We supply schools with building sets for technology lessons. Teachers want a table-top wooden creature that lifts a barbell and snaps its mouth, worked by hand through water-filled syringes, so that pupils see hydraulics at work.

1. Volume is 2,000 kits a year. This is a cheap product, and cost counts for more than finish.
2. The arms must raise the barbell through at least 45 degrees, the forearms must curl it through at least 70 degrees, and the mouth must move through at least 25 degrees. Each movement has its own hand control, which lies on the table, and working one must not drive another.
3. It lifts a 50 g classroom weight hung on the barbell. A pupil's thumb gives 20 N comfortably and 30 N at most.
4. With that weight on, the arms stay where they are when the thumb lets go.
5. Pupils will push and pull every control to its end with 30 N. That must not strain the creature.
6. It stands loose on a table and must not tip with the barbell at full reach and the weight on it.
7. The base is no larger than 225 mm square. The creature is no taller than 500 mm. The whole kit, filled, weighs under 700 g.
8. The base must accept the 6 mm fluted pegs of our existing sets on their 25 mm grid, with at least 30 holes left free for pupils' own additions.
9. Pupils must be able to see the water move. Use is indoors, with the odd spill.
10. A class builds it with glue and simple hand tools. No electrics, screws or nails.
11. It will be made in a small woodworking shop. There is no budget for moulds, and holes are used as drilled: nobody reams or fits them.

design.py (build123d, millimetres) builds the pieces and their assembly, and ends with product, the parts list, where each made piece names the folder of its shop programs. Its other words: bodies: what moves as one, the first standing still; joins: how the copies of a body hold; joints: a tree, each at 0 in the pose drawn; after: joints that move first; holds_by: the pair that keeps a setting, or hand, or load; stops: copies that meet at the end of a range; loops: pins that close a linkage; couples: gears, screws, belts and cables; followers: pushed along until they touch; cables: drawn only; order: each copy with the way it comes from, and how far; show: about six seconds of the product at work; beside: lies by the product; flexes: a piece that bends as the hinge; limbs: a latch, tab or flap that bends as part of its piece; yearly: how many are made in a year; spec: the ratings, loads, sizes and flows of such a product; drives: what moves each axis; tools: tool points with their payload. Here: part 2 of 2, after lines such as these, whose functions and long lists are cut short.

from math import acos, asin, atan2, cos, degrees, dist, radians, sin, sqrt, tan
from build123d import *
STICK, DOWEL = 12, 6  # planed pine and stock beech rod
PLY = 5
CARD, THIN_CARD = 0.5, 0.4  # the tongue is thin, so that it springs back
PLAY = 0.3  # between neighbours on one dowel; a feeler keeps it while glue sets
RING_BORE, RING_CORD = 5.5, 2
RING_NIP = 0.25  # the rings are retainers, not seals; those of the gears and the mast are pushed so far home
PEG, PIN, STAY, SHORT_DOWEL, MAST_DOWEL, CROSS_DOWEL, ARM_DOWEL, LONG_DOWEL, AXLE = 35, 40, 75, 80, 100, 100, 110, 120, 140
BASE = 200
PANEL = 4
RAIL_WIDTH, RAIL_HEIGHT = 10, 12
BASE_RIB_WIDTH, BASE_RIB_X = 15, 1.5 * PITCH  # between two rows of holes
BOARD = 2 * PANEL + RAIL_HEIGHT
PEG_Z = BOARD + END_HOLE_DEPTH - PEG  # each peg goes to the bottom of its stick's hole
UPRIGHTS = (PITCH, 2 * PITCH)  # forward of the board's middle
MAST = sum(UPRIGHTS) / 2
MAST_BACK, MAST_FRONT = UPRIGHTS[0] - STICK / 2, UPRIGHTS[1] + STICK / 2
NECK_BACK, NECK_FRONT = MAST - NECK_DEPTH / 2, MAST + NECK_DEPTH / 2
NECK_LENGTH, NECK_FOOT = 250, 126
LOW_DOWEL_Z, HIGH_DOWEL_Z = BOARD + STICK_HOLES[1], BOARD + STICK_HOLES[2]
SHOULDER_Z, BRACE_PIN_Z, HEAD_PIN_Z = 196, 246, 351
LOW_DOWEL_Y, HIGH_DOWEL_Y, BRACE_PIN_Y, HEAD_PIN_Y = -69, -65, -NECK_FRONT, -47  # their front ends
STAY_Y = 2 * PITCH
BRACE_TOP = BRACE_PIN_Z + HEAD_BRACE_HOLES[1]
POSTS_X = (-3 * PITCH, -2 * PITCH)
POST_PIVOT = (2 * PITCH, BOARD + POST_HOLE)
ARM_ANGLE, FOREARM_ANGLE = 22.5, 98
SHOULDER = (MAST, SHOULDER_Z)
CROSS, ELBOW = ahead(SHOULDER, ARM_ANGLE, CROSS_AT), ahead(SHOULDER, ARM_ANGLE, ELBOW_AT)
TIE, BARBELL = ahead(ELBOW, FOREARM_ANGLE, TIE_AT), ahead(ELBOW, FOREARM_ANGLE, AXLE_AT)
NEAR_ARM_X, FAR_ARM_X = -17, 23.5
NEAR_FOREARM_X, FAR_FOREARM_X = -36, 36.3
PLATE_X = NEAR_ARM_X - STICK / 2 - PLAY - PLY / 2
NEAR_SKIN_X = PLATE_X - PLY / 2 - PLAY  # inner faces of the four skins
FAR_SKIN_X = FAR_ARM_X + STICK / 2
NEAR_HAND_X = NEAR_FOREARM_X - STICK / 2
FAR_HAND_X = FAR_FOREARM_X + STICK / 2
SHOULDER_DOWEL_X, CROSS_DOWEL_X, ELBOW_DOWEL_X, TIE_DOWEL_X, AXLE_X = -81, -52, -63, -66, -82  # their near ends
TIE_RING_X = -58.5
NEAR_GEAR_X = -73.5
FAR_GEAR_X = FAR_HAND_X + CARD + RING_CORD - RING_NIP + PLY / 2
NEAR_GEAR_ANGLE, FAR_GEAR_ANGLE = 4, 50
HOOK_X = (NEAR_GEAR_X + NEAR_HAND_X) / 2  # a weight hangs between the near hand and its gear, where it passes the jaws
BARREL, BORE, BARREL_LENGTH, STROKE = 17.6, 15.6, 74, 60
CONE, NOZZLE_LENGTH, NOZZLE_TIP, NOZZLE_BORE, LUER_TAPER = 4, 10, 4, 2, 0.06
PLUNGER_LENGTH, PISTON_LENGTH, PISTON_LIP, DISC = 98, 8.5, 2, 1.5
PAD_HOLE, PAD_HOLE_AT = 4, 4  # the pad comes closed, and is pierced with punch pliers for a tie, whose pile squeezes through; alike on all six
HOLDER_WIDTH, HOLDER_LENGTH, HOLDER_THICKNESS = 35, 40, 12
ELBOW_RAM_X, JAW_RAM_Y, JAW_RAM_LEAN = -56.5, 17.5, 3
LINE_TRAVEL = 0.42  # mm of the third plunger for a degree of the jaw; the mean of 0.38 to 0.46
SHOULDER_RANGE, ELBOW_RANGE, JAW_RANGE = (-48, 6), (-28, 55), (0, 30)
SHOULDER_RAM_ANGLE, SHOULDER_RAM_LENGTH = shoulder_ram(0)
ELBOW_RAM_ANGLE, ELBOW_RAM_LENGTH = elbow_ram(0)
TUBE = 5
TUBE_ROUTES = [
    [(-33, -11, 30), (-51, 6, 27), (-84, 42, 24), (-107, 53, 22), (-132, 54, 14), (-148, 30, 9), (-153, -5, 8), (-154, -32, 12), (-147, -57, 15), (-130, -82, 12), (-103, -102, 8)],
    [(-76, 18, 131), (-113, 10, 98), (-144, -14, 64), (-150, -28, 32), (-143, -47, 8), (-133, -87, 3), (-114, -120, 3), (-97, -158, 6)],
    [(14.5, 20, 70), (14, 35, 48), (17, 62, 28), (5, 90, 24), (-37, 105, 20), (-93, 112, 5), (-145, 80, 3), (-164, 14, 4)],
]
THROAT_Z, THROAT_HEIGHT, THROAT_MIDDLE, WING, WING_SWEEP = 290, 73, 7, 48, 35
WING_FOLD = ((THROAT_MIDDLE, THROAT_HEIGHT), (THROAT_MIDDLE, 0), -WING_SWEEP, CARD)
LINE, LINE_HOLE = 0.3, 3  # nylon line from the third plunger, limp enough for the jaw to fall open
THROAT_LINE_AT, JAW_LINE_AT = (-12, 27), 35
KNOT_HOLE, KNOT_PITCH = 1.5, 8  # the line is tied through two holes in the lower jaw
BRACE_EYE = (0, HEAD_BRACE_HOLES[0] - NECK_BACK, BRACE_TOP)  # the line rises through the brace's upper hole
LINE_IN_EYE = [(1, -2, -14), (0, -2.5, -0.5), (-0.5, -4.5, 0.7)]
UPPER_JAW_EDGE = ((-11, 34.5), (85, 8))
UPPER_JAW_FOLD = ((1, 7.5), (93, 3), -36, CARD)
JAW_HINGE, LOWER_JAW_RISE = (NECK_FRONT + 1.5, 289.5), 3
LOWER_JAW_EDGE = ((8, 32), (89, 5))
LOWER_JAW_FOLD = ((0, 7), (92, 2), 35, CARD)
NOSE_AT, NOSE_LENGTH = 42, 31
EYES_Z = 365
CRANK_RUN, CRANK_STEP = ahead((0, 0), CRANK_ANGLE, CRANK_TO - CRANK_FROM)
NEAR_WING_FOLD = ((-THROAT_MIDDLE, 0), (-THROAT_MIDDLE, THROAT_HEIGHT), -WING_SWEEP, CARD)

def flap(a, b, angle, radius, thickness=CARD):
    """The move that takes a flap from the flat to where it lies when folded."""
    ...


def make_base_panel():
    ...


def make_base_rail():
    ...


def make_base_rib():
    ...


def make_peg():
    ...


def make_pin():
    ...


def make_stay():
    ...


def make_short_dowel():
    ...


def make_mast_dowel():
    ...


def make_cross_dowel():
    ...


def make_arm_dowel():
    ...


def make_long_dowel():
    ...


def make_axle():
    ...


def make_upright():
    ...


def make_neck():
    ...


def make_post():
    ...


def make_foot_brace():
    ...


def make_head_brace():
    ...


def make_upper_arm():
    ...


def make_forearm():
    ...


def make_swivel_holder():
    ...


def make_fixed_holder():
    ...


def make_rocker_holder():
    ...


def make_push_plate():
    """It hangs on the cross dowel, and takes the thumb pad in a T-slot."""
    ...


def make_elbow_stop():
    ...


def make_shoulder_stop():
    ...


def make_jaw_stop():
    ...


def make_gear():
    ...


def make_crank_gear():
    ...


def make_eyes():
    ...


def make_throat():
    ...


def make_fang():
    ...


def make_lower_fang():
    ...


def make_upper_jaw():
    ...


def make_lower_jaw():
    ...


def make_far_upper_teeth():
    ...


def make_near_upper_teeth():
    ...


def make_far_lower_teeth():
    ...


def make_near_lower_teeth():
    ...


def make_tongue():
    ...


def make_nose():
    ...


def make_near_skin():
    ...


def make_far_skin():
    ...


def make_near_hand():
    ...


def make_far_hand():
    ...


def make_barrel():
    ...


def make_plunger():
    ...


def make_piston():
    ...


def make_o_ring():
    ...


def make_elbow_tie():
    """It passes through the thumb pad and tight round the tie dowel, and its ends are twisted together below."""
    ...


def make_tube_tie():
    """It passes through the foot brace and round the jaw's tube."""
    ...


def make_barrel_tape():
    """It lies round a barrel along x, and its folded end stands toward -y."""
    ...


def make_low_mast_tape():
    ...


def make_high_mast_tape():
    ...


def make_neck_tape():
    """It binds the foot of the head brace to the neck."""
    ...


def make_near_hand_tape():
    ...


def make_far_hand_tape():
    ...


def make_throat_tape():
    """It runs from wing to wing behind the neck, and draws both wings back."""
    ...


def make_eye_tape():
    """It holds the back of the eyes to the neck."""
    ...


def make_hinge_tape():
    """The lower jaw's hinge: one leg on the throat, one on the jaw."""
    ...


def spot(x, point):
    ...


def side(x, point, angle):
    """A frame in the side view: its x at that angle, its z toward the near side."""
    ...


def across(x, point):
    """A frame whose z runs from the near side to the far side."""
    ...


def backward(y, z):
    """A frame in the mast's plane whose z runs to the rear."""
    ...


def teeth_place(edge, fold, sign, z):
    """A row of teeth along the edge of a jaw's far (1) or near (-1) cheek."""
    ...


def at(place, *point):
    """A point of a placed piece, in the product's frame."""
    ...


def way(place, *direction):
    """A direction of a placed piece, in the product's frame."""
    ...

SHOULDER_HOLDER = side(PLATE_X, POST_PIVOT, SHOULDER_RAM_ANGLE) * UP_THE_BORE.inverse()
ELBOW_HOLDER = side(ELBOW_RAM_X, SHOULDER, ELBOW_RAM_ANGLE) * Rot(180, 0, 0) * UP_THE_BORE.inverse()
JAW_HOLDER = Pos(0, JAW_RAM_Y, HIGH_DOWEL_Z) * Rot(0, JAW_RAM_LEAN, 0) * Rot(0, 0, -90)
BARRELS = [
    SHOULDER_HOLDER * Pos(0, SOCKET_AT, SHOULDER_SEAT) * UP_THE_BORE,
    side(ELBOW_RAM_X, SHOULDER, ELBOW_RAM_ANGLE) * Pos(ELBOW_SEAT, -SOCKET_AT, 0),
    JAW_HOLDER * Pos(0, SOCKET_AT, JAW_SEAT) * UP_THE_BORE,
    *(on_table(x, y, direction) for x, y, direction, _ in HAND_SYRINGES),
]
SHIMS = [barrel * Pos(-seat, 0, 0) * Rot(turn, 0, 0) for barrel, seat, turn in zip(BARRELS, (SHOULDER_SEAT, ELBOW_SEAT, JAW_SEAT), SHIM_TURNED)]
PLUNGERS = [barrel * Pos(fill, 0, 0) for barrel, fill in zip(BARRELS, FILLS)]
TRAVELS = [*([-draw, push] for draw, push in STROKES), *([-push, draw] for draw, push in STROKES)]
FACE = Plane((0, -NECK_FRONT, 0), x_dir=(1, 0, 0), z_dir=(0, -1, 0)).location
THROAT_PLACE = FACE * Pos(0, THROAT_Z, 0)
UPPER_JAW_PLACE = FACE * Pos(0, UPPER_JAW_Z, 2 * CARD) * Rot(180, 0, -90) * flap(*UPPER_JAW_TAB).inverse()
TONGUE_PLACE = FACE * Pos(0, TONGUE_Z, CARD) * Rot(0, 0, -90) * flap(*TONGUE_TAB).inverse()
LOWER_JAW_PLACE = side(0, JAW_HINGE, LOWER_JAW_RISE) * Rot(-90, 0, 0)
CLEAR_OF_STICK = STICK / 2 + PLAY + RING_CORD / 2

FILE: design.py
CLEAR_OF_HOLDER = HOLDER_WIDTH / 2 + PLAY + RING_CORD / 2
ON_CARD = CARD + RING_CORD / 2
ON_GEAR = PLY / 2 - RING_NIP + RING_CORD / 2
RINGS = {
    "mast": backward(-MAST_FRONT + RING_NIP - RING_CORD / 2, HIGH_DOWEL_Z),
    "brace": backward(BRACE_PIN_Y + PIN - RING_CORD, BRACE_PIN_Z),
    "near arm": across(NEAR_ARM_X + CLEAR_OF_STICK, SHOULDER),
    "far arm": across(FAR_ARM_X - CLEAR_OF_STICK, SHOULDER),
    "near skin": across(NEAR_SKIN_X - CRANK_STEP + RING_CORD / 2 + PLAY, SHOULDER),
    "near arm outside": across(NEAR_ARM_X - CLEAR_OF_STICK, SHOULDER),
    "far skin": across(FAR_SKIN_X + ON_CARD + PLAY, SHOULDER),
    "holder outside": across(ELBOW_RAM_X - CLEAR_OF_HOLDER, SHOULDER),
    "near cross": across(NEAR_SKIN_X - ON_CARD, CROSS),
    "far cross": across(FAR_SKIN_X + ON_CARD, CROSS),
    "elbow inside": across(NEAR_ARM_X - CLEAR_OF_STICK, ELBOW),
    "near elbow": across(NEAR_HAND_X - ON_CARD, ELBOW),
    "far elbow": across(FAR_HAND_X + ON_CARD, ELBOW),
    "near tie": across(TIE_RING_X, TIE),
    "near gear inside": across(NEAR_GEAR_X + ON_GEAR, BARBELL),
    "far gear inside": across(FAR_GEAR_X - ON_GEAR, BARBELL),
    "near gear outside": across(NEAR_GEAR_X - ON_GEAR, BARBELL),
    "far gear outside": across(FAR_GEAR_X + ON_GEAR, BARBELL),
}

if __name__ == "__main__":
    panel, rail, peg, pin, upright, post = make_base_panel(), make_base_rail(), make_peg(), make_pin(), make_upright(), make_post()
    short_dowel, arm_dowel, base_rib = make_short_dowel(), make_arm_dowel(), make_base_rib()
    upper_arm, forearm, fang, lower_fang = make_upper_arm(), make_forearm(), make_fang(), make_lower_fang()
    barrel, plunger, piston, o_ring, barrel_tape = make_barrel(), make_plunger(), make_piston(), make_o_ring(), make_barrel_tape()
    feet = [*((x, -POST_PIVOT[0]) for x in POSTS_X), *((0, -forward) for forward in UPRIGHTS)]
    on_wings = [THROAT_PLACE * flap(*NEAR_WING_FOLD) * Pos(0, 0, 2 * CARD) * Rot(0, 180, 0), THROAT_PLACE * flap(*WING_FOLD) * Pos(0, 0, CARD)]
    near_forearm, far_forearm = side(NEAR_FOREARM_X, ELBOW, FOREARM_ANGLE) * Rot(180, 0, 0), side(FAR_FOREARM_X, ELBOW, FOREARM_ANGLE)
    assembly = Compound(children=[
        *[Pos(0, 0, z) * panel for z in (0, BOARD - PANEL)],  # Base panel
        *[Rot(0, 0, 90 * k) * Pos(RAIL_WIDTH - BASE / 2, (RAIL_WIDTH - BASE) / 2, BOARD / 2) * rail for k in range(4)],  # Base rail
        *[Pos(x, 0, BOARD / 2) * Rot(0, 0, 90) * base_rib for x in (-BASE_RIB_X, BASE_RIB_X)],  # Base rib
        *[Pos(x, y, PEG_Z) * peg for x, y in feet],  # Peg
        *[side(x, (POST_PIVOT[0], BOARD), 90) * post for x in POSTS_X],  # Post
        *[side(0, (forward, BOARD), 90) * upright for forward in UPRIGHTS],  # Upright
        side(0, (MAST, NECK_FOOT), 90) * make_neck(),  # Neck-1
        side(0, (MAST_BACK, BOARD), -135) * make_foot_brace(),  # Foot brace-1
        side(0, (NECK_BACK, BRACE_TOP), -45) * make_head_brace(),  # Head brace-1
        Pos(0, STAY_Y, 0) * make_stay(),  # Stay-1
        backward(LOW_DOWEL_Y, LOW_DOWEL_Z) * short_dowel,  # Short dowel-1
        across(-STICK / 2 - SHORT_DOWEL, POST_PIVOT) * short_dowel,  # Short dowel-2
        backward(HIGH_DOWEL_Y, HIGH_DOWEL_Z) * make_mast_dowel(),  # Mast dowel-1
        across(CROSS_DOWEL_X, CROSS) * make_cross_dowel(),  # Cross dowel-1
        across(SHOULDER_DOWEL_X, SHOULDER) * make_long_dowel(),  # Long dowel-1
        across(ELBOW_DOWEL_X, ELBOW) * arm_dowel,  # Arm dowel-1
        across(TIE_DOWEL_X, TIE) * arm_dowel,  # Arm dowel-2
        backward(BRACE_PIN_Y, BRACE_PIN_Z) * pin,  # Pin-1
        backward(HEAD_PIN_Y, HEAD_PIN_Z) * pin,  # Pin-2
        across(AXLE_X, BARBELL) * make_axle(),  # Axle-1
        *[side(x, SHOULDER, ARM_ANGLE) * upper_arm for x in (NEAR_ARM_X, FAR_ARM_X)],  # Upper arm
        *[place * forearm for place in (near_forearm, far_forearm)],  # Forearm
        side(NEAR_GEAR_X + PLY / 2, BARBELL, NEAR_GEAR_ANGLE) * make_gear(),  # Gear-1
        side(FAR_GEAR_X + PLY / 2, BARBELL, FAR_GEAR_ANGLE) * make_crank_gear(),  # Crank gear-1
        SHOULDER_HOLDER * make_rocker_holder(),  # Rocker holder-1
        ELBOW_HOLDER * make_swivel_holder(),  # Swivel holder-1
        JAW_HOLDER * make_fixed_holder(),  # Fixed holder-1
        side(PLATE_X + PLY / 2, CROSS, SHOULDER_RAM_ANGLE) * make_push_plate(),  # Push plate-1
        PLUNGERS[3] * Pos(0, 0, -PLY / 2) * make_shoulder_stop(),  # Shoulder stop-1
        PLUNGERS[4] * Pos(0, 0, -PLY / 2) * make_elbow_stop(),  # Elbow stop-1
        PLUNGERS[5] * Pos(0, 0, -PLY / 2) * make_jaw_stop(),  # Jaw stop-1
        *[place * barrel for place in BARRELS],  # Barrel
        *[place * plunger for place in PLUNGERS],  # Plunger
        *[place * piston for place in PLUNGERS],  # Piston
        *[place * barrel_tape for place in SHIMS],  # Barrel tape
        *[place * o_ring for place in RINGS.values()],  # O-ring
        side(ELBOW_RAM_X, TIE, ELBOW_RAM_ANGLE) * make_elbow_tie(),  # Elbow tie-1
        Location() * make_tube_tie(),  # Tube tie-1
        side(NEAR_SKIN_X, SHOULDER, ARM_ANGLE) * make_near_skin(),  # Near skin-1
        side(FAR_SKIN_X + CARD, SHOULDER, ARM_ANGLE) * make_far_skin(),  # Far skin-1
        side(NEAR_HAND_X, ELBOW, FOREARM_ANGLE) * make_near_hand(),  # Near hand-1
        side(FAR_HAND_X + CARD, ELBOW, FOREARM_ANGLE) * make_far_hand(),  # Far hand-1
        FACE * Pos(0, EYES_Z, 0) * make_eyes(),  # Eyes-1
        THROAT_PLACE * make_throat(),  # Throat-1
        *[place * fang for place in on_wings],  # Fang
        *[place * lower_fang for place in on_wings],  # Lower fang
        UPPER_JAW_PLACE * make_upper_jaw(),  # Upper jaw-1
        UPPER_JAW_PLACE * teeth_place(UPPER_JAW_EDGE, UPPER_JAW_FOLD, -1, -CARD) * make_near_upper_teeth(),  # Near upper teeth-1
        UPPER_JAW_PLACE * teeth_place(UPPER_JAW_EDGE, UPPER_JAW_FOLD, 1, -CARD) * make_far_upper_teeth(),  # Far upper teeth-1
        UPPER_JAW_PLACE * Pos(NOSE_AT, 0, CARD) * make_nose(),  # Nose-1
        TONGUE_PLACE * make_tongue(),  # Tongue-1
        LOWER_JAW_PLACE * make_lower_jaw(),  # Lower jaw-1
        LOWER_JAW_PLACE * teeth_place(LOWER_JAW_EDGE, LOWER_JAW_FOLD, -1, CARD) * make_near_lower_teeth(),  # Near lower teeth-1
        LOWER_JAW_PLACE * teeth_place(LOWER_JAW_EDGE, LOWER_JAW_FOLD, 1, CARD) * make_far_lower_teeth(),  # Far lower teeth-1
        Location() * make_low_mast_tape(),  # Low mast tape-1
        Location() * make_high_mast_tape(),  # High mast tape-1
        Location() * make_neck_tape(),  # Neck tape-1
        Location() * make_hinge_tape(),  # Hinge tape-1
        THROAT_PLACE * make_throat_tape(),  # Throat tape-1
        FACE * Pos(0, EYES_Z, 0) * make_eye_tape(),  # Eye tape-1
        near_forearm * make_near_hand_tape(),  # Near hand tape-1
        far_forearm * make_far_hand_tape(),  # Far hand tape-1
    ])


def made(material, finish, *names):
    return {name: {"folder": name.lower().replace(" ", "_"), "material": material, "finish": finish} for name in names}


def bought(what, finish, material, grams, *names, **more):
    return {name: {"bought": f"{what}, for the {name.lower()}", "finish": finish, "material": material, "grams": grams, **more} for name in names}


def rings(*names):
    return [f"O-ring-{list(RINGS).index(name) + 1}" for name in names]


def syringe(number):
    return [f"Barrel-{number}", f"Plunger-{number}", f"Piston-{number}"]


def joined(how, *pairs):
    return [[first, second, how] for first, *others in pairs for second in others]


def put(copies, way_in, travel):
    return {"put": copies if isinstance(copies, list) else [copies], "from": way_in, "travel": travel}


def wound(copy, how="wound"):
    return {"put": [copy], "in_place": how}


def taped_syringe(number, travel):
    """Tape is wound on the barrel, which then goes nose first into its socket."""
    group = {"group": f"syringe {number}", "steps": [{"put": syringe(number)}, wound(f"Barrel tape-{number}")]}
    return [group, put(f"@syringe {number}", way(BARRELS[number - 1], 1, 0, 0), travel)]


def circuit(number, finish):
    """One water circuit: the tube between two nozzles, the water that runs through it from piston to piston, and what each barrel holds."""
    tip, root = -CONE - NOZZLE_LENGTH - TUBE, -CONE - 1
    ends = [(k, BARRELS[k], way(BARRELS[k], sign, 0, 0)) for k, sign in ((number, -1), (number + 3, 1))]
    mouth, nozzle, floor = ([[CYLINDERS[k], at(place, x, 0, 0), flow] for k, place, flow in ends] for x in (tip, root, 0))
    face = [[RAMS[k], at(PLUNGERS[k], 0, 0, 0), flow] for k, _, flow in ends]
    points = [mouth[0][1], *TUBE_ROUTES[number], mouth[1][1]]
    run = [mouth[0], *(["frame", list(p), list((Vector(b) - Vector(a)).normalized())] for a, p, b in zip(points, points[1:], points[2:])), mouth[1]]
    return [
        {"d": TUBE, "finish": finish, "through": [nozzle[0], *run, nozzle[1]]},
        {"d": NOZZLE_BORE, "finish": finish, "through": [face[0], *run, face[1]]},
        {"d": BORE - PLAY, "finish": finish, "through": [face[0], floor[0]]},
        {"d": BORE - PLAY, "finish": finish, "through": [floor[1], face[1]]},
    ]


def jaw_line():
    """Taut from the thumb pad up through the head brace, forward through the throat, and tied through the lower jaw."""
    pad = Vector(at(PLUNGERS[2], PLUNGER_LENGTH, -PAD_HOLE_AT, -PAD_HOLE_AT))
    under, inside, over = (Vector(BRACE_EYE) + Vector(step) for step in LINE_IN_EYE)
    throat = Vector(at(THROAT_PLACE * flap(*NEAR_WING_FOLD), *THROAT_LINE_AT, 0))
    down, up = (Vector(at(LOWER_JAW_PLACE, x, 0, 0)) for x in (JAW_LINE_AT, JAW_LINE_AT + KNOT_PITCH))
    stations = [
        ("jaw ram", pad, under - pad), ("frame", under, under - pad), ("frame", inside, inside - under), ("frame", over, throat - over),
        ("frame", throat, down - over), ("lower jaw", down, down - throat), ("lower jaw", up, Vector(ABOVE)),
    ]
    return {"d": LINE, "finish": "clear", "through": [[body, list(point), list(run.normalized())] for body, point, run in stations]}


NEAR, FAR, FRONT, REAR, ABOVE, BELOW = [-1, 0, 0], [1, 0, 0], [0, -1, 0], [0, 1, 0], [0, 0, 1], [0, 0, -1]
SYRINGE = "syringe 10 ml, Luer slip, used as a hydraulic cylinder; its thumb pad is punched 4 mm at assembly"
GREEN_TAPE = "#9cc63c card"
BLUE_WATER, GREEN_WATER = "#5fc8dc plastic", "#b9e0b4 plastic"
BASE_STRIPS = ["Base rail-1", "Base rail-2", "Base rail-3", "Base rail-4", "Base rib-1", "Base rib-2"]
PEGS = ["Peg-1", "Peg-2", "Peg-3", "Peg-4"]
FANGS = ["Fang-1", "Fang-2", "Lower fang-1", "Lower fang-2"]
RAMS = ["shoulder ram", "elbow ram", "jaw ram", "shoulder thumb", "elbow thumb", "jaw thumb"]
CYLINDERS = ["shoulder cylinder", "elbow cylinder", "frame", "frame", "frame", "frame"]

product = {
    "name": "Wooden syringe-hydraulic creature",
    "yearly": 2000,
    "pieces": {
        **made("MDF", "#dcba8c MDF", "Base panel"),
        **made("pine", "pine", "Base rail", "Base rib", "Post", "Upright", "Neck", "Foot brace", "Head brace"),
        **made("pine", "pine", "Upper arm", "Forearm", "Rocker holder", "Swivel holder", "Fixed holder"),
        **made("beech", "#e4cca4 beech", "Peg", "Pin", "Stay", "Short dowel", "Mast dowel", "Cross dowel", "Arm dowel", "Long dowel", "Axle"),
        **made("plywood", "plywood", "Gear", "Crank gear", "Push plate", "Shoulder stop", "Elbow stop", "Jaw stop"),
        **made("card", "#2f8fd0 card", "Eyes"),
        **made("card", "#d9466f card", "Throat"),
        **made("card", "#f48fae card", "Upper jaw", "Lower jaw"),
        **made("card", "#ecdc4a card", "Nose"),
        **made("card", "#9cc8d8 card", "Tongue"),
        **made("card", "#ebe6f0 card", "Fang", "Lower fang", "Near upper teeth", "Far upper teeth", "Near lower teeth", "Far lower teeth"),
        **made("card", "#1f78c4 card", "Near skin", "Near hand"),
        **made("card", "#84bfc8 card", "Far skin", "Far hand"),
        "Barrel": {"bought": SYRINGE, "finish": "clear", "material": "PP", "grams": 4},
        "Plunger": {"bought": SYRINGE, "finish": "#e4e6e6 plastic", "material": "PP", "grams": 3},
        "Piston": {"bought": SYRINGE, "finish": "black rubber", "material": "rubber", "grams": 1},
        "O-ring": {"bought": "ORING 5.5x2", "finish": "black rubber"},
        **bought("chenille stem 6 mm, pile on twisted wire", "#0b4fb4 felt", "felt", 0.5, "Elbow tie", "Tube tie"),
        **bought("paper masking tape", GREEN_TAPE, "card", 0.3, "Barrel tape", "Low mast tape", "High mast tape", "Neck tape", "Throat tape", "Eye tape"),
        **bought("paper masking tape", GREEN_TAPE, "card", 0.1, "Hinge tape", flexible=True),
        **bought("clear adhesive tape 18 mm", "clear", "PET", 0.1, "Near hand tape", "Far hand tape"),
    },
    "bodies": {
        "frame": [],
        "upper arms": ["Upper arm-1", "Upper arm-2", "Cross dowel-1", "Near skin-1", "Far skin-1", *rings("near cross", "far cross")],
        "forearms": [
            "Forearm-1", "Forearm-2", "Arm dowel-1", "Arm dowel-2", "Axle-1", "Near hand-1", "Far hand-1",
            "Near hand tape-1", "Far hand tape-1", *rings("elbow inside", "near elbow", "far elbow", "near tie"),
            *rings("near gear inside", "far gear inside", "near gear outside", "far gear outside"),
        ],
        "near gear": ["Gear-1"],
        "far gear": ["Crank gear-1"],
        "lower jaw": ["Lower jaw-1", "Near lower teeth-1", "Far lower teeth-1"],
        "shoulder cylinder": ["Rocker holder-1", "Barrel-1", "Barrel tape-1"],
        "elbow cylinder": ["Swivel holder-1", "Barrel-2", "Barrel tape-2"],
        "shoulder ram": [*syringe(1)[1:], "Push plate-1"],
        "elbow ram": [*syringe(2)[1:], "Elbow tie-1"],
        "jaw ram": syringe(3)[1:],
        "shoulder thumb": [*syringe(4)[1:], "Shoulder stop-1"],
        "elbow thumb": [*syringe(5)[1:], "Elbow stop-1"],
        "jaw thumb": [*syringe(6)[1:], "Jaw stop-1"],
    },
    # Fixed dowels are glued in their sticks, and the figure stands dry in the board on its fluted pegs.
    # Each brace is trapped: the foot brace by two dowels at right angles, the head brace by its pin and tape
    "joins": [
        *joined("glue", *((strip, "Base panel-1", "Base panel-2") for strip in BASE_STRIPS)),
        *joined("glue", *zip(PEGS, ("Post-1", "Post-2", "Upright-1", "Upright-2"))),
        *joined("press", *((peg, "Base panel-1", "Base panel-2") for peg in (*PEGS, "Stay-1"))),
        *joined(
            "glue",
            ("Neck-1", "Upright-1", "Upright-2", "Pin-1", "Pin-2", "Long dowel-1"),
            ("Short dowel-1", "Upright-1", "Upright-2"),
            ("Short dowel-2", "Post-1", "Post-2"),
            ("Mast dowel-1", "Upright-1", "Upright-2", "Neck-1", "Fixed holder-1"),
            ("Cross dowel-1", "Upper arm-1", "Upper arm-2", "Near skin-1", "Far skin-1"),
            ("Arm dowel-1", "Forearm-1", "Forearm-2", "Near hand-1", "Far hand-1"),
            ("Arm dowel-2", "Forearm-1", "Forearm-2"),
            ("Forearm-1", "Near hand-1"),  # right up to the forearm's tip, which leaves 7 mm of card free under the axle
            ("Forearm-2", "Far hand-1"),
            ("Throat-1", "Pin-2", "Neck-1"),
        ),
        *joined(
            "press",
            ("Mast dowel-1", *rings("mast")),
            ("Pin-1", *rings("brace")),
            ("Long dowel-1", *rings("near arm", "far arm", "near skin", "far skin", "near arm outside", "holder outside")),
            ("Cross dowel-1", *rings("near cross", "far cross")),
            ("Arm dowel-1", *rings("elbow inside", "near elbow", "far elbow")),
            ("Arm dowel-2", *rings("near tie")),
            ("Axle-1", *rings("near gear inside", "far gear inside", "near gear outside", "far gear outside")),
            ("Barrel tape-1", "Rocker holder-1"),
            ("Barrel tape-2", "Swivel holder-1"),
            ("Barrel tape-3", "Fixed holder-1"),
            ("Plunger-1", "Push plate-1"),  # a T-slot's walls carry both push and pull
            ("Plunger-4", "Shoulder stop-1"),
            ("Plunger-5", "Elbow stop-1"),
            ("Plunger-6", "Jaw stop-1"),
        ),
        *joined("linked", *((f"Barrel tape-{k}", f"Barrel-{k}") for k in range(1, 4))),  # wound on, and squeezed onto it by the socket
        *joined("tie", ("Elbow tie-1", "Plunger-2"), ("Tube tie-1", "Foot brace-1")),
        *joined(
            "glue",
            ("Low mast tape-1", "Upright-1", "Upright-2", "Neck-1"),
            ("High mast tape-1", "Upright-1", "Upright-2", "Neck-1"),
            ("Neck tape-1", "Neck-1", "Head brace-1"),
            ("Throat tape-1", "Neck-1", "Throat-1"),
            ("Eye tape-1", "Neck-1", "Eyes-1"),
            ("Hinge tape-1", "Throat-1", "Lower jaw-1"),
            ("Near hand tape-1", "Forearm-1", "Near hand-1", "Axle-1"),  # the crooks bear the barbell; the straps keep it from lifting or sliding
            ("Far hand tape-1", "Forearm-2", "Far hand-1", "Axle-1"),
            ("Throat-1", "Upper jaw-1", "Tongue-1", *FANGS),
            ("Upper jaw-1", "Near upper teeth-1", "Far upper teeth-1", "Nose-1"),
            ("Lower jaw-1", "Near lower teeth-1", "Far lower teeth-1"),
        ),
    ],
    # The raised barbell lies between the jaws, and the three circuits are independent: the user lowers it before curling it or shutting the mouth.
    # It passes the open mouth at any height with the elbow under 5 degrees, and the elbow is free with the shoulder under -21
    "joints": [
        {"name": "shoulder", "type": "hinge", "on": "frame", "moves": "upper arms", "at": spot(NEAR_ARM_X, SHOULDER), "axis": NEAR, "range": list(SHOULDER_RANGE)},
        {"name": "elbow", "type": "hinge", "on": "upper arms", "moves": "forearms", "at": spot(NEAR_ARM_X, ELBOW), "axis": NEAR, "range": list(ELBOW_RANGE), "after": {"shoulder": -40}},
        {"name": "jaw", "type": "hinge", "on": "frame", "moves": "lower jaw", "at": spot(0, JAW_HINGE), "axis": NEAR, "range": list(JAW_RANGE), "after": {"shoulder": -40}, "flexes": "Hinge tape-1"},
        {"name": "near gear", "type": "hinge", "on": "forearms", "moves": "near gear", "at": spot(NEAR_GEAR_X, BARBELL), "axis": NEAR, "holds_by": [*rings("near gear outside"), "Gear-1"]},
        {"name": "far gear", "type": "hinge", "on": "forearms", "moves": "far gear", "at": spot(FAR_GEAR_X, BARBELL), "axis": NEAR, "holds_by": [*rings("far gear outside"), "Crank gear-1"]},
        {"name": "shoulder swivel", "type": "hinge", "on": "frame", "moves": "shoulder cylinder", "at": spot(PLATE_X, POST_PIVOT), "axis": NEAR},
        {"name": "elbow swivel", "type": "hinge", "on": "frame", "moves": "elbow cylinder", "at": spot(ELBOW_RAM_X, SHOULDER), "axis": NEAR},
        *(
            {"name": ram, "type": "slide", "on": cylinder, "moves": ram, "at": at(place, 0, 0, 0), "axis": way(place, 1, 0, 0), "range": travel}
            for ram, cylinder, place, travel in zip(RAMS, CYLINDERS, PLUNGERS, TRAVELS)
        ),
    ],
    "stops": [
        {"joint": "shoulder", "at": SHOULDER_RANGE[0], "between": ["Shoulder stop-1", "Barrel-4"]},
        {"joint": "shoulder", "at": SHOULDER_RANGE[1], "between": ["Piston-4", "Barrel-4"]},
        {"joint": "elbow", "at": ELBOW_RANGE[0], "between": ["Plunger-5", "Barrel-5"]},
        {"joint": "elbow", "at": ELBOW_RANGE[1], "between": ["Elbow stop-1", "Barrel-5"]},
        *({"joint": "jaw", "at": end, "between": ["Jaw stop-1", "Barrel-6"]} for end in JAW_RANGE),
    ],
    "loops": [
        {"between": ["shoulder ram", "upper arms"], "at": spot(PLATE_X, CROSS), "axis": NEAR},
        {"between": ["elbow ram", "forearms"], "at": spot(ELBOW_RAM_X + PAD_HOLE_AT, TIE), "axis": NEAR},
    ],
    "couples": [
        # The plunger leads and the line only pulls: the jaw falls open by its weight
        {"follows": "jaw ram", "drive": "jaw", "ratio": -LINE_TRAVEL, "cable": True},
        *({"follows": RAMS[k + 3], "drive": RAMS[k], "ratio": -1, "cable": True} for k in range(3)),
    ],
    "limbs": [{"name": "tongue", "of": "Tongue-1", "box": [[1, -WING, -1], [BASE, WING, 1]], "at": at(TONGUE_PLACE, 1, 0, THIN_CARD / 2), "axis": NEAR, "range": [0, 27]}],
    "followers": [{"joint": "tongue", "between": ["tongue", "Lower jaw-1", "Near lower teeth-1", "Far lower teeth-1"], "toward": -1}],
    # Each drive is a pair of equal syringes of 191 mm2. A thumb gives 20 N, 30 N at most, and each piston's friction takes 3 N.
    # The ratings hold down to the shortest lever: 39 mm of 52 at the shoulder, 17 of 28 at the elbow, 22 at the jaw.
    # The jaw shuts by suction, 0.6 bar and 1 bar at most, and loses half of that where its line turns.
    # Drawn back by suction, an arm's cylinder pulls 8 N. The bare arms ask under 2 N, so the pistons' 6 N of friction hold them.
    "drives": [
        {"joint": "shoulder", "by": ["Barrel-1", "Plunger-1"], "rated": 0.52, "peak": 0.89, "speed": 30},
        {"joint": "elbow", "by": ["Barrel-2", "Plunger-2"], "rated": 0.22, "peak": 0.38, "speed": 50},
        {"joint": "jaw", "by": ["Barrel-3", "Plunger-3"], "rated": 0.09, "peak": 0.17, "speed": 40},
    ],
    "tools": [{"on": "Axle-1", "at": spot(HOOK_X, BARBELL), "payload_kg": 0.05}],
    # There are no electrics: the supply is the user's thumb, and 20 N on a hand syringe give 1 bar.
    # Three closed water circuits join barrel 4 to 1 (shoulder, blue), 5 to 2 (elbow, green) and 6 to 3 (jaw, blue).
    "cables": [
        *(part for k, finish in enumerate((BLUE_WATER, GREEN_WATER, BLUE_WATER)) for part in circuit(k, finish)),
        jaw_line(),
    ],
    "order": [
        {"put": ["Base panel-1"]},
        *(put(strip, ABOVE, 20) for strip in BASE_STRIPS),
        put("Base panel-2", ABOVE, 20),
        # The mast is glued up flat on the bench, which sets its three sticks flush and in line
        {"group": "mast", "steps": [
            {"put": ["Upright-2"]},
            put(["Short dowel-1", "Mast dowel-1"], REAR, 45),
            put("Neck-1", REAR, 85),
            put("Upright-1", REAR, 70),
            put(PEGS[2:], BELOW, 20),
            put(["Pin-1", "Pin-2"], REAR, 25),
        ]},
        put("@mast", ABOVE, 25),
        put("Foot brace-1", REAR, 35),
        put("Stay-1", ABOVE, 60),
        # The posts go into the board while their glue is wet; the front upright then stops their dowel and traps the holder
        {"group": "posts", "steps": [
            {"put": ["Post-2"]},
            put("Short dowel-2", NEAR, 55),
            put("Post-1", NEAR, 25),
            put(PEGS[:2], BELOW, 20),
            put("Rocker holder-1", FAR, 40),
        ]},
        put("@posts", ABOVE, 25),
        put(rings("mast"), FRONT, 15),
        put("Head brace-1", REAR, 35),
        put(rings("brace"), REAR, 10),
        wound("Low mast tape-1"),
        wound("High mast tape-1"),
        wound("Neck tape-1"),
        put("Fixed holder-1", REAR, 45),
        *taped_syringe(3, 65),
        *taped_syringe(1, 40),
        put("Throat-1", FRONT, 30),
        wound("Throat tape-1"),
        put(FANGS, FRONT, 15),
        {"group": "lower jaw", "steps": [{"put": ["Lower jaw-1"]}, put(["Near lower teeth-1", "Far lower teeth-1"], ABOVE, 20)]},
        put("@lower jaw", FRONT, 110),
        wound("Hinge tape-1"),
        put("Tongue-1", [0, -1, 1], 50),
        put("Long dowel-1", NEAR, 100),
        put(rings("near arm"), NEAR, 80),
        put(rings("far arm"), FAR, 30),
        put("Upper arm-1", NEAR, 80),
        put("Upper arm-2", FAR, 30),
        put("Cross dowel-1", NEAR, 100),
        put("Push plate-1", NEAR, 40),
        put("Arm dowel-1", NEAR, 100),
        put(rings("elbow inside", "near arm outside"), NEAR, 60),
        put(rings("near skin"), NEAR, 50),
        put("Near skin-1", NEAR, 60),
        put("Far skin-1", FAR, 35),
        put(rings("near cross"), NEAR, 30),
        put(rings("far skin", "far cross"), FAR, 25),
        put("Forearm-1", NEAR, 40),
        put("Forearm-2", FAR, 35),
        put("Arm dowel-2", NEAR, 115),
        put("Near hand-1", NEAR, 50),
        put("Far hand-1", FAR, 25),
        put(rings("near elbow", "near tie"), NEAR, 50),
        put(rings("far elbow"), FAR, 25),
        {"group": "barbell", "steps": [
            {"put": ["Axle-1"]},
            put(rings("near gear inside"), NEAR, 20),
            put(rings("far gear inside"), FAR, 20),
            put("Gear-1", NEAR, 20),
            put("Crank gear-1", FAR, 20),
            put(rings("near gear outside"), NEAR, 10),
            put(rings("far gear outside"), FAR, 15),
        ]},
        put("@barbell", way(side(0, BARBELL, FOREARM_ANGLE), 1, 0, 0), 50),
        wound("Near hand tape-1"),
        wound("Far hand tape-1"),
        {"group": "upper jaw", "steps": [{"put": ["Upper jaw-1"]}, put(["Near upper teeth-1", "Far upper teeth-1"], BELOW, 20), put("Nose-1", ABOVE, 20)]},
        put("@upper jaw", ABOVE, 50),
        put("Eyes-1", ABOVE, 30),
        wound("Eye tape-1"),
        {"group": "elbow cylinder", "steps": [{"put": ["Swivel holder-1"]}, *taped_syringe(2, 45)]},
        put("@elbow cylinder", NEAR, 50),
        put(rings("holder outside"), NEAR, 15),
        wound("Elbow tie-1", "tied"),
        wound("Tube tie-1", "tied"),
        *(put(syringe(k), ABOVE, 30) for k in range(4, 7)),
        put("Shoulder stop-1", way(PLUNGERS[3], 0, 0, 1), 20),
        put("Elbow stop-1", way(PLUNGERS[4], 0, 0, 1), 20),
        put("Jaw stop-1", way(PLUNGERS[5], 0, 0, 1), 20),
    ],
    "show": [
        {"move": {"shoulder": -45}, "seconds": 1.5},
        {"move": {"elbow": 55, "jaw": 30}, "seconds": 1.2},
        {"move": {"elbow": -25, "jaw": 0}, "seconds": 1.6},
        {"move": {"elbow": 0, "jaw": 30}, "seconds": 0.8},
        {"move": {"jaw": 0}, "seconds": 0.8},
        {"move": {"shoulder": 0}, "seconds": 1.5},
    ],
    "beside": [*(copy for k in range(4, 7) for copy in syringe(k)), "Shoulder stop-1", "Elbow stop-1", "Jaw stop-1"],
    "spec": {
        "grams": 600,
        "flows": [{"of": "water", "bar": 1.6, "in": at(place, 1 - CONE - NOZZLE_LENGTH, 0, 0), "out": at(place, 1, 0, 0), "bore": NOZZLE_BORE} for place in BARRELS[:3]],
    },
}
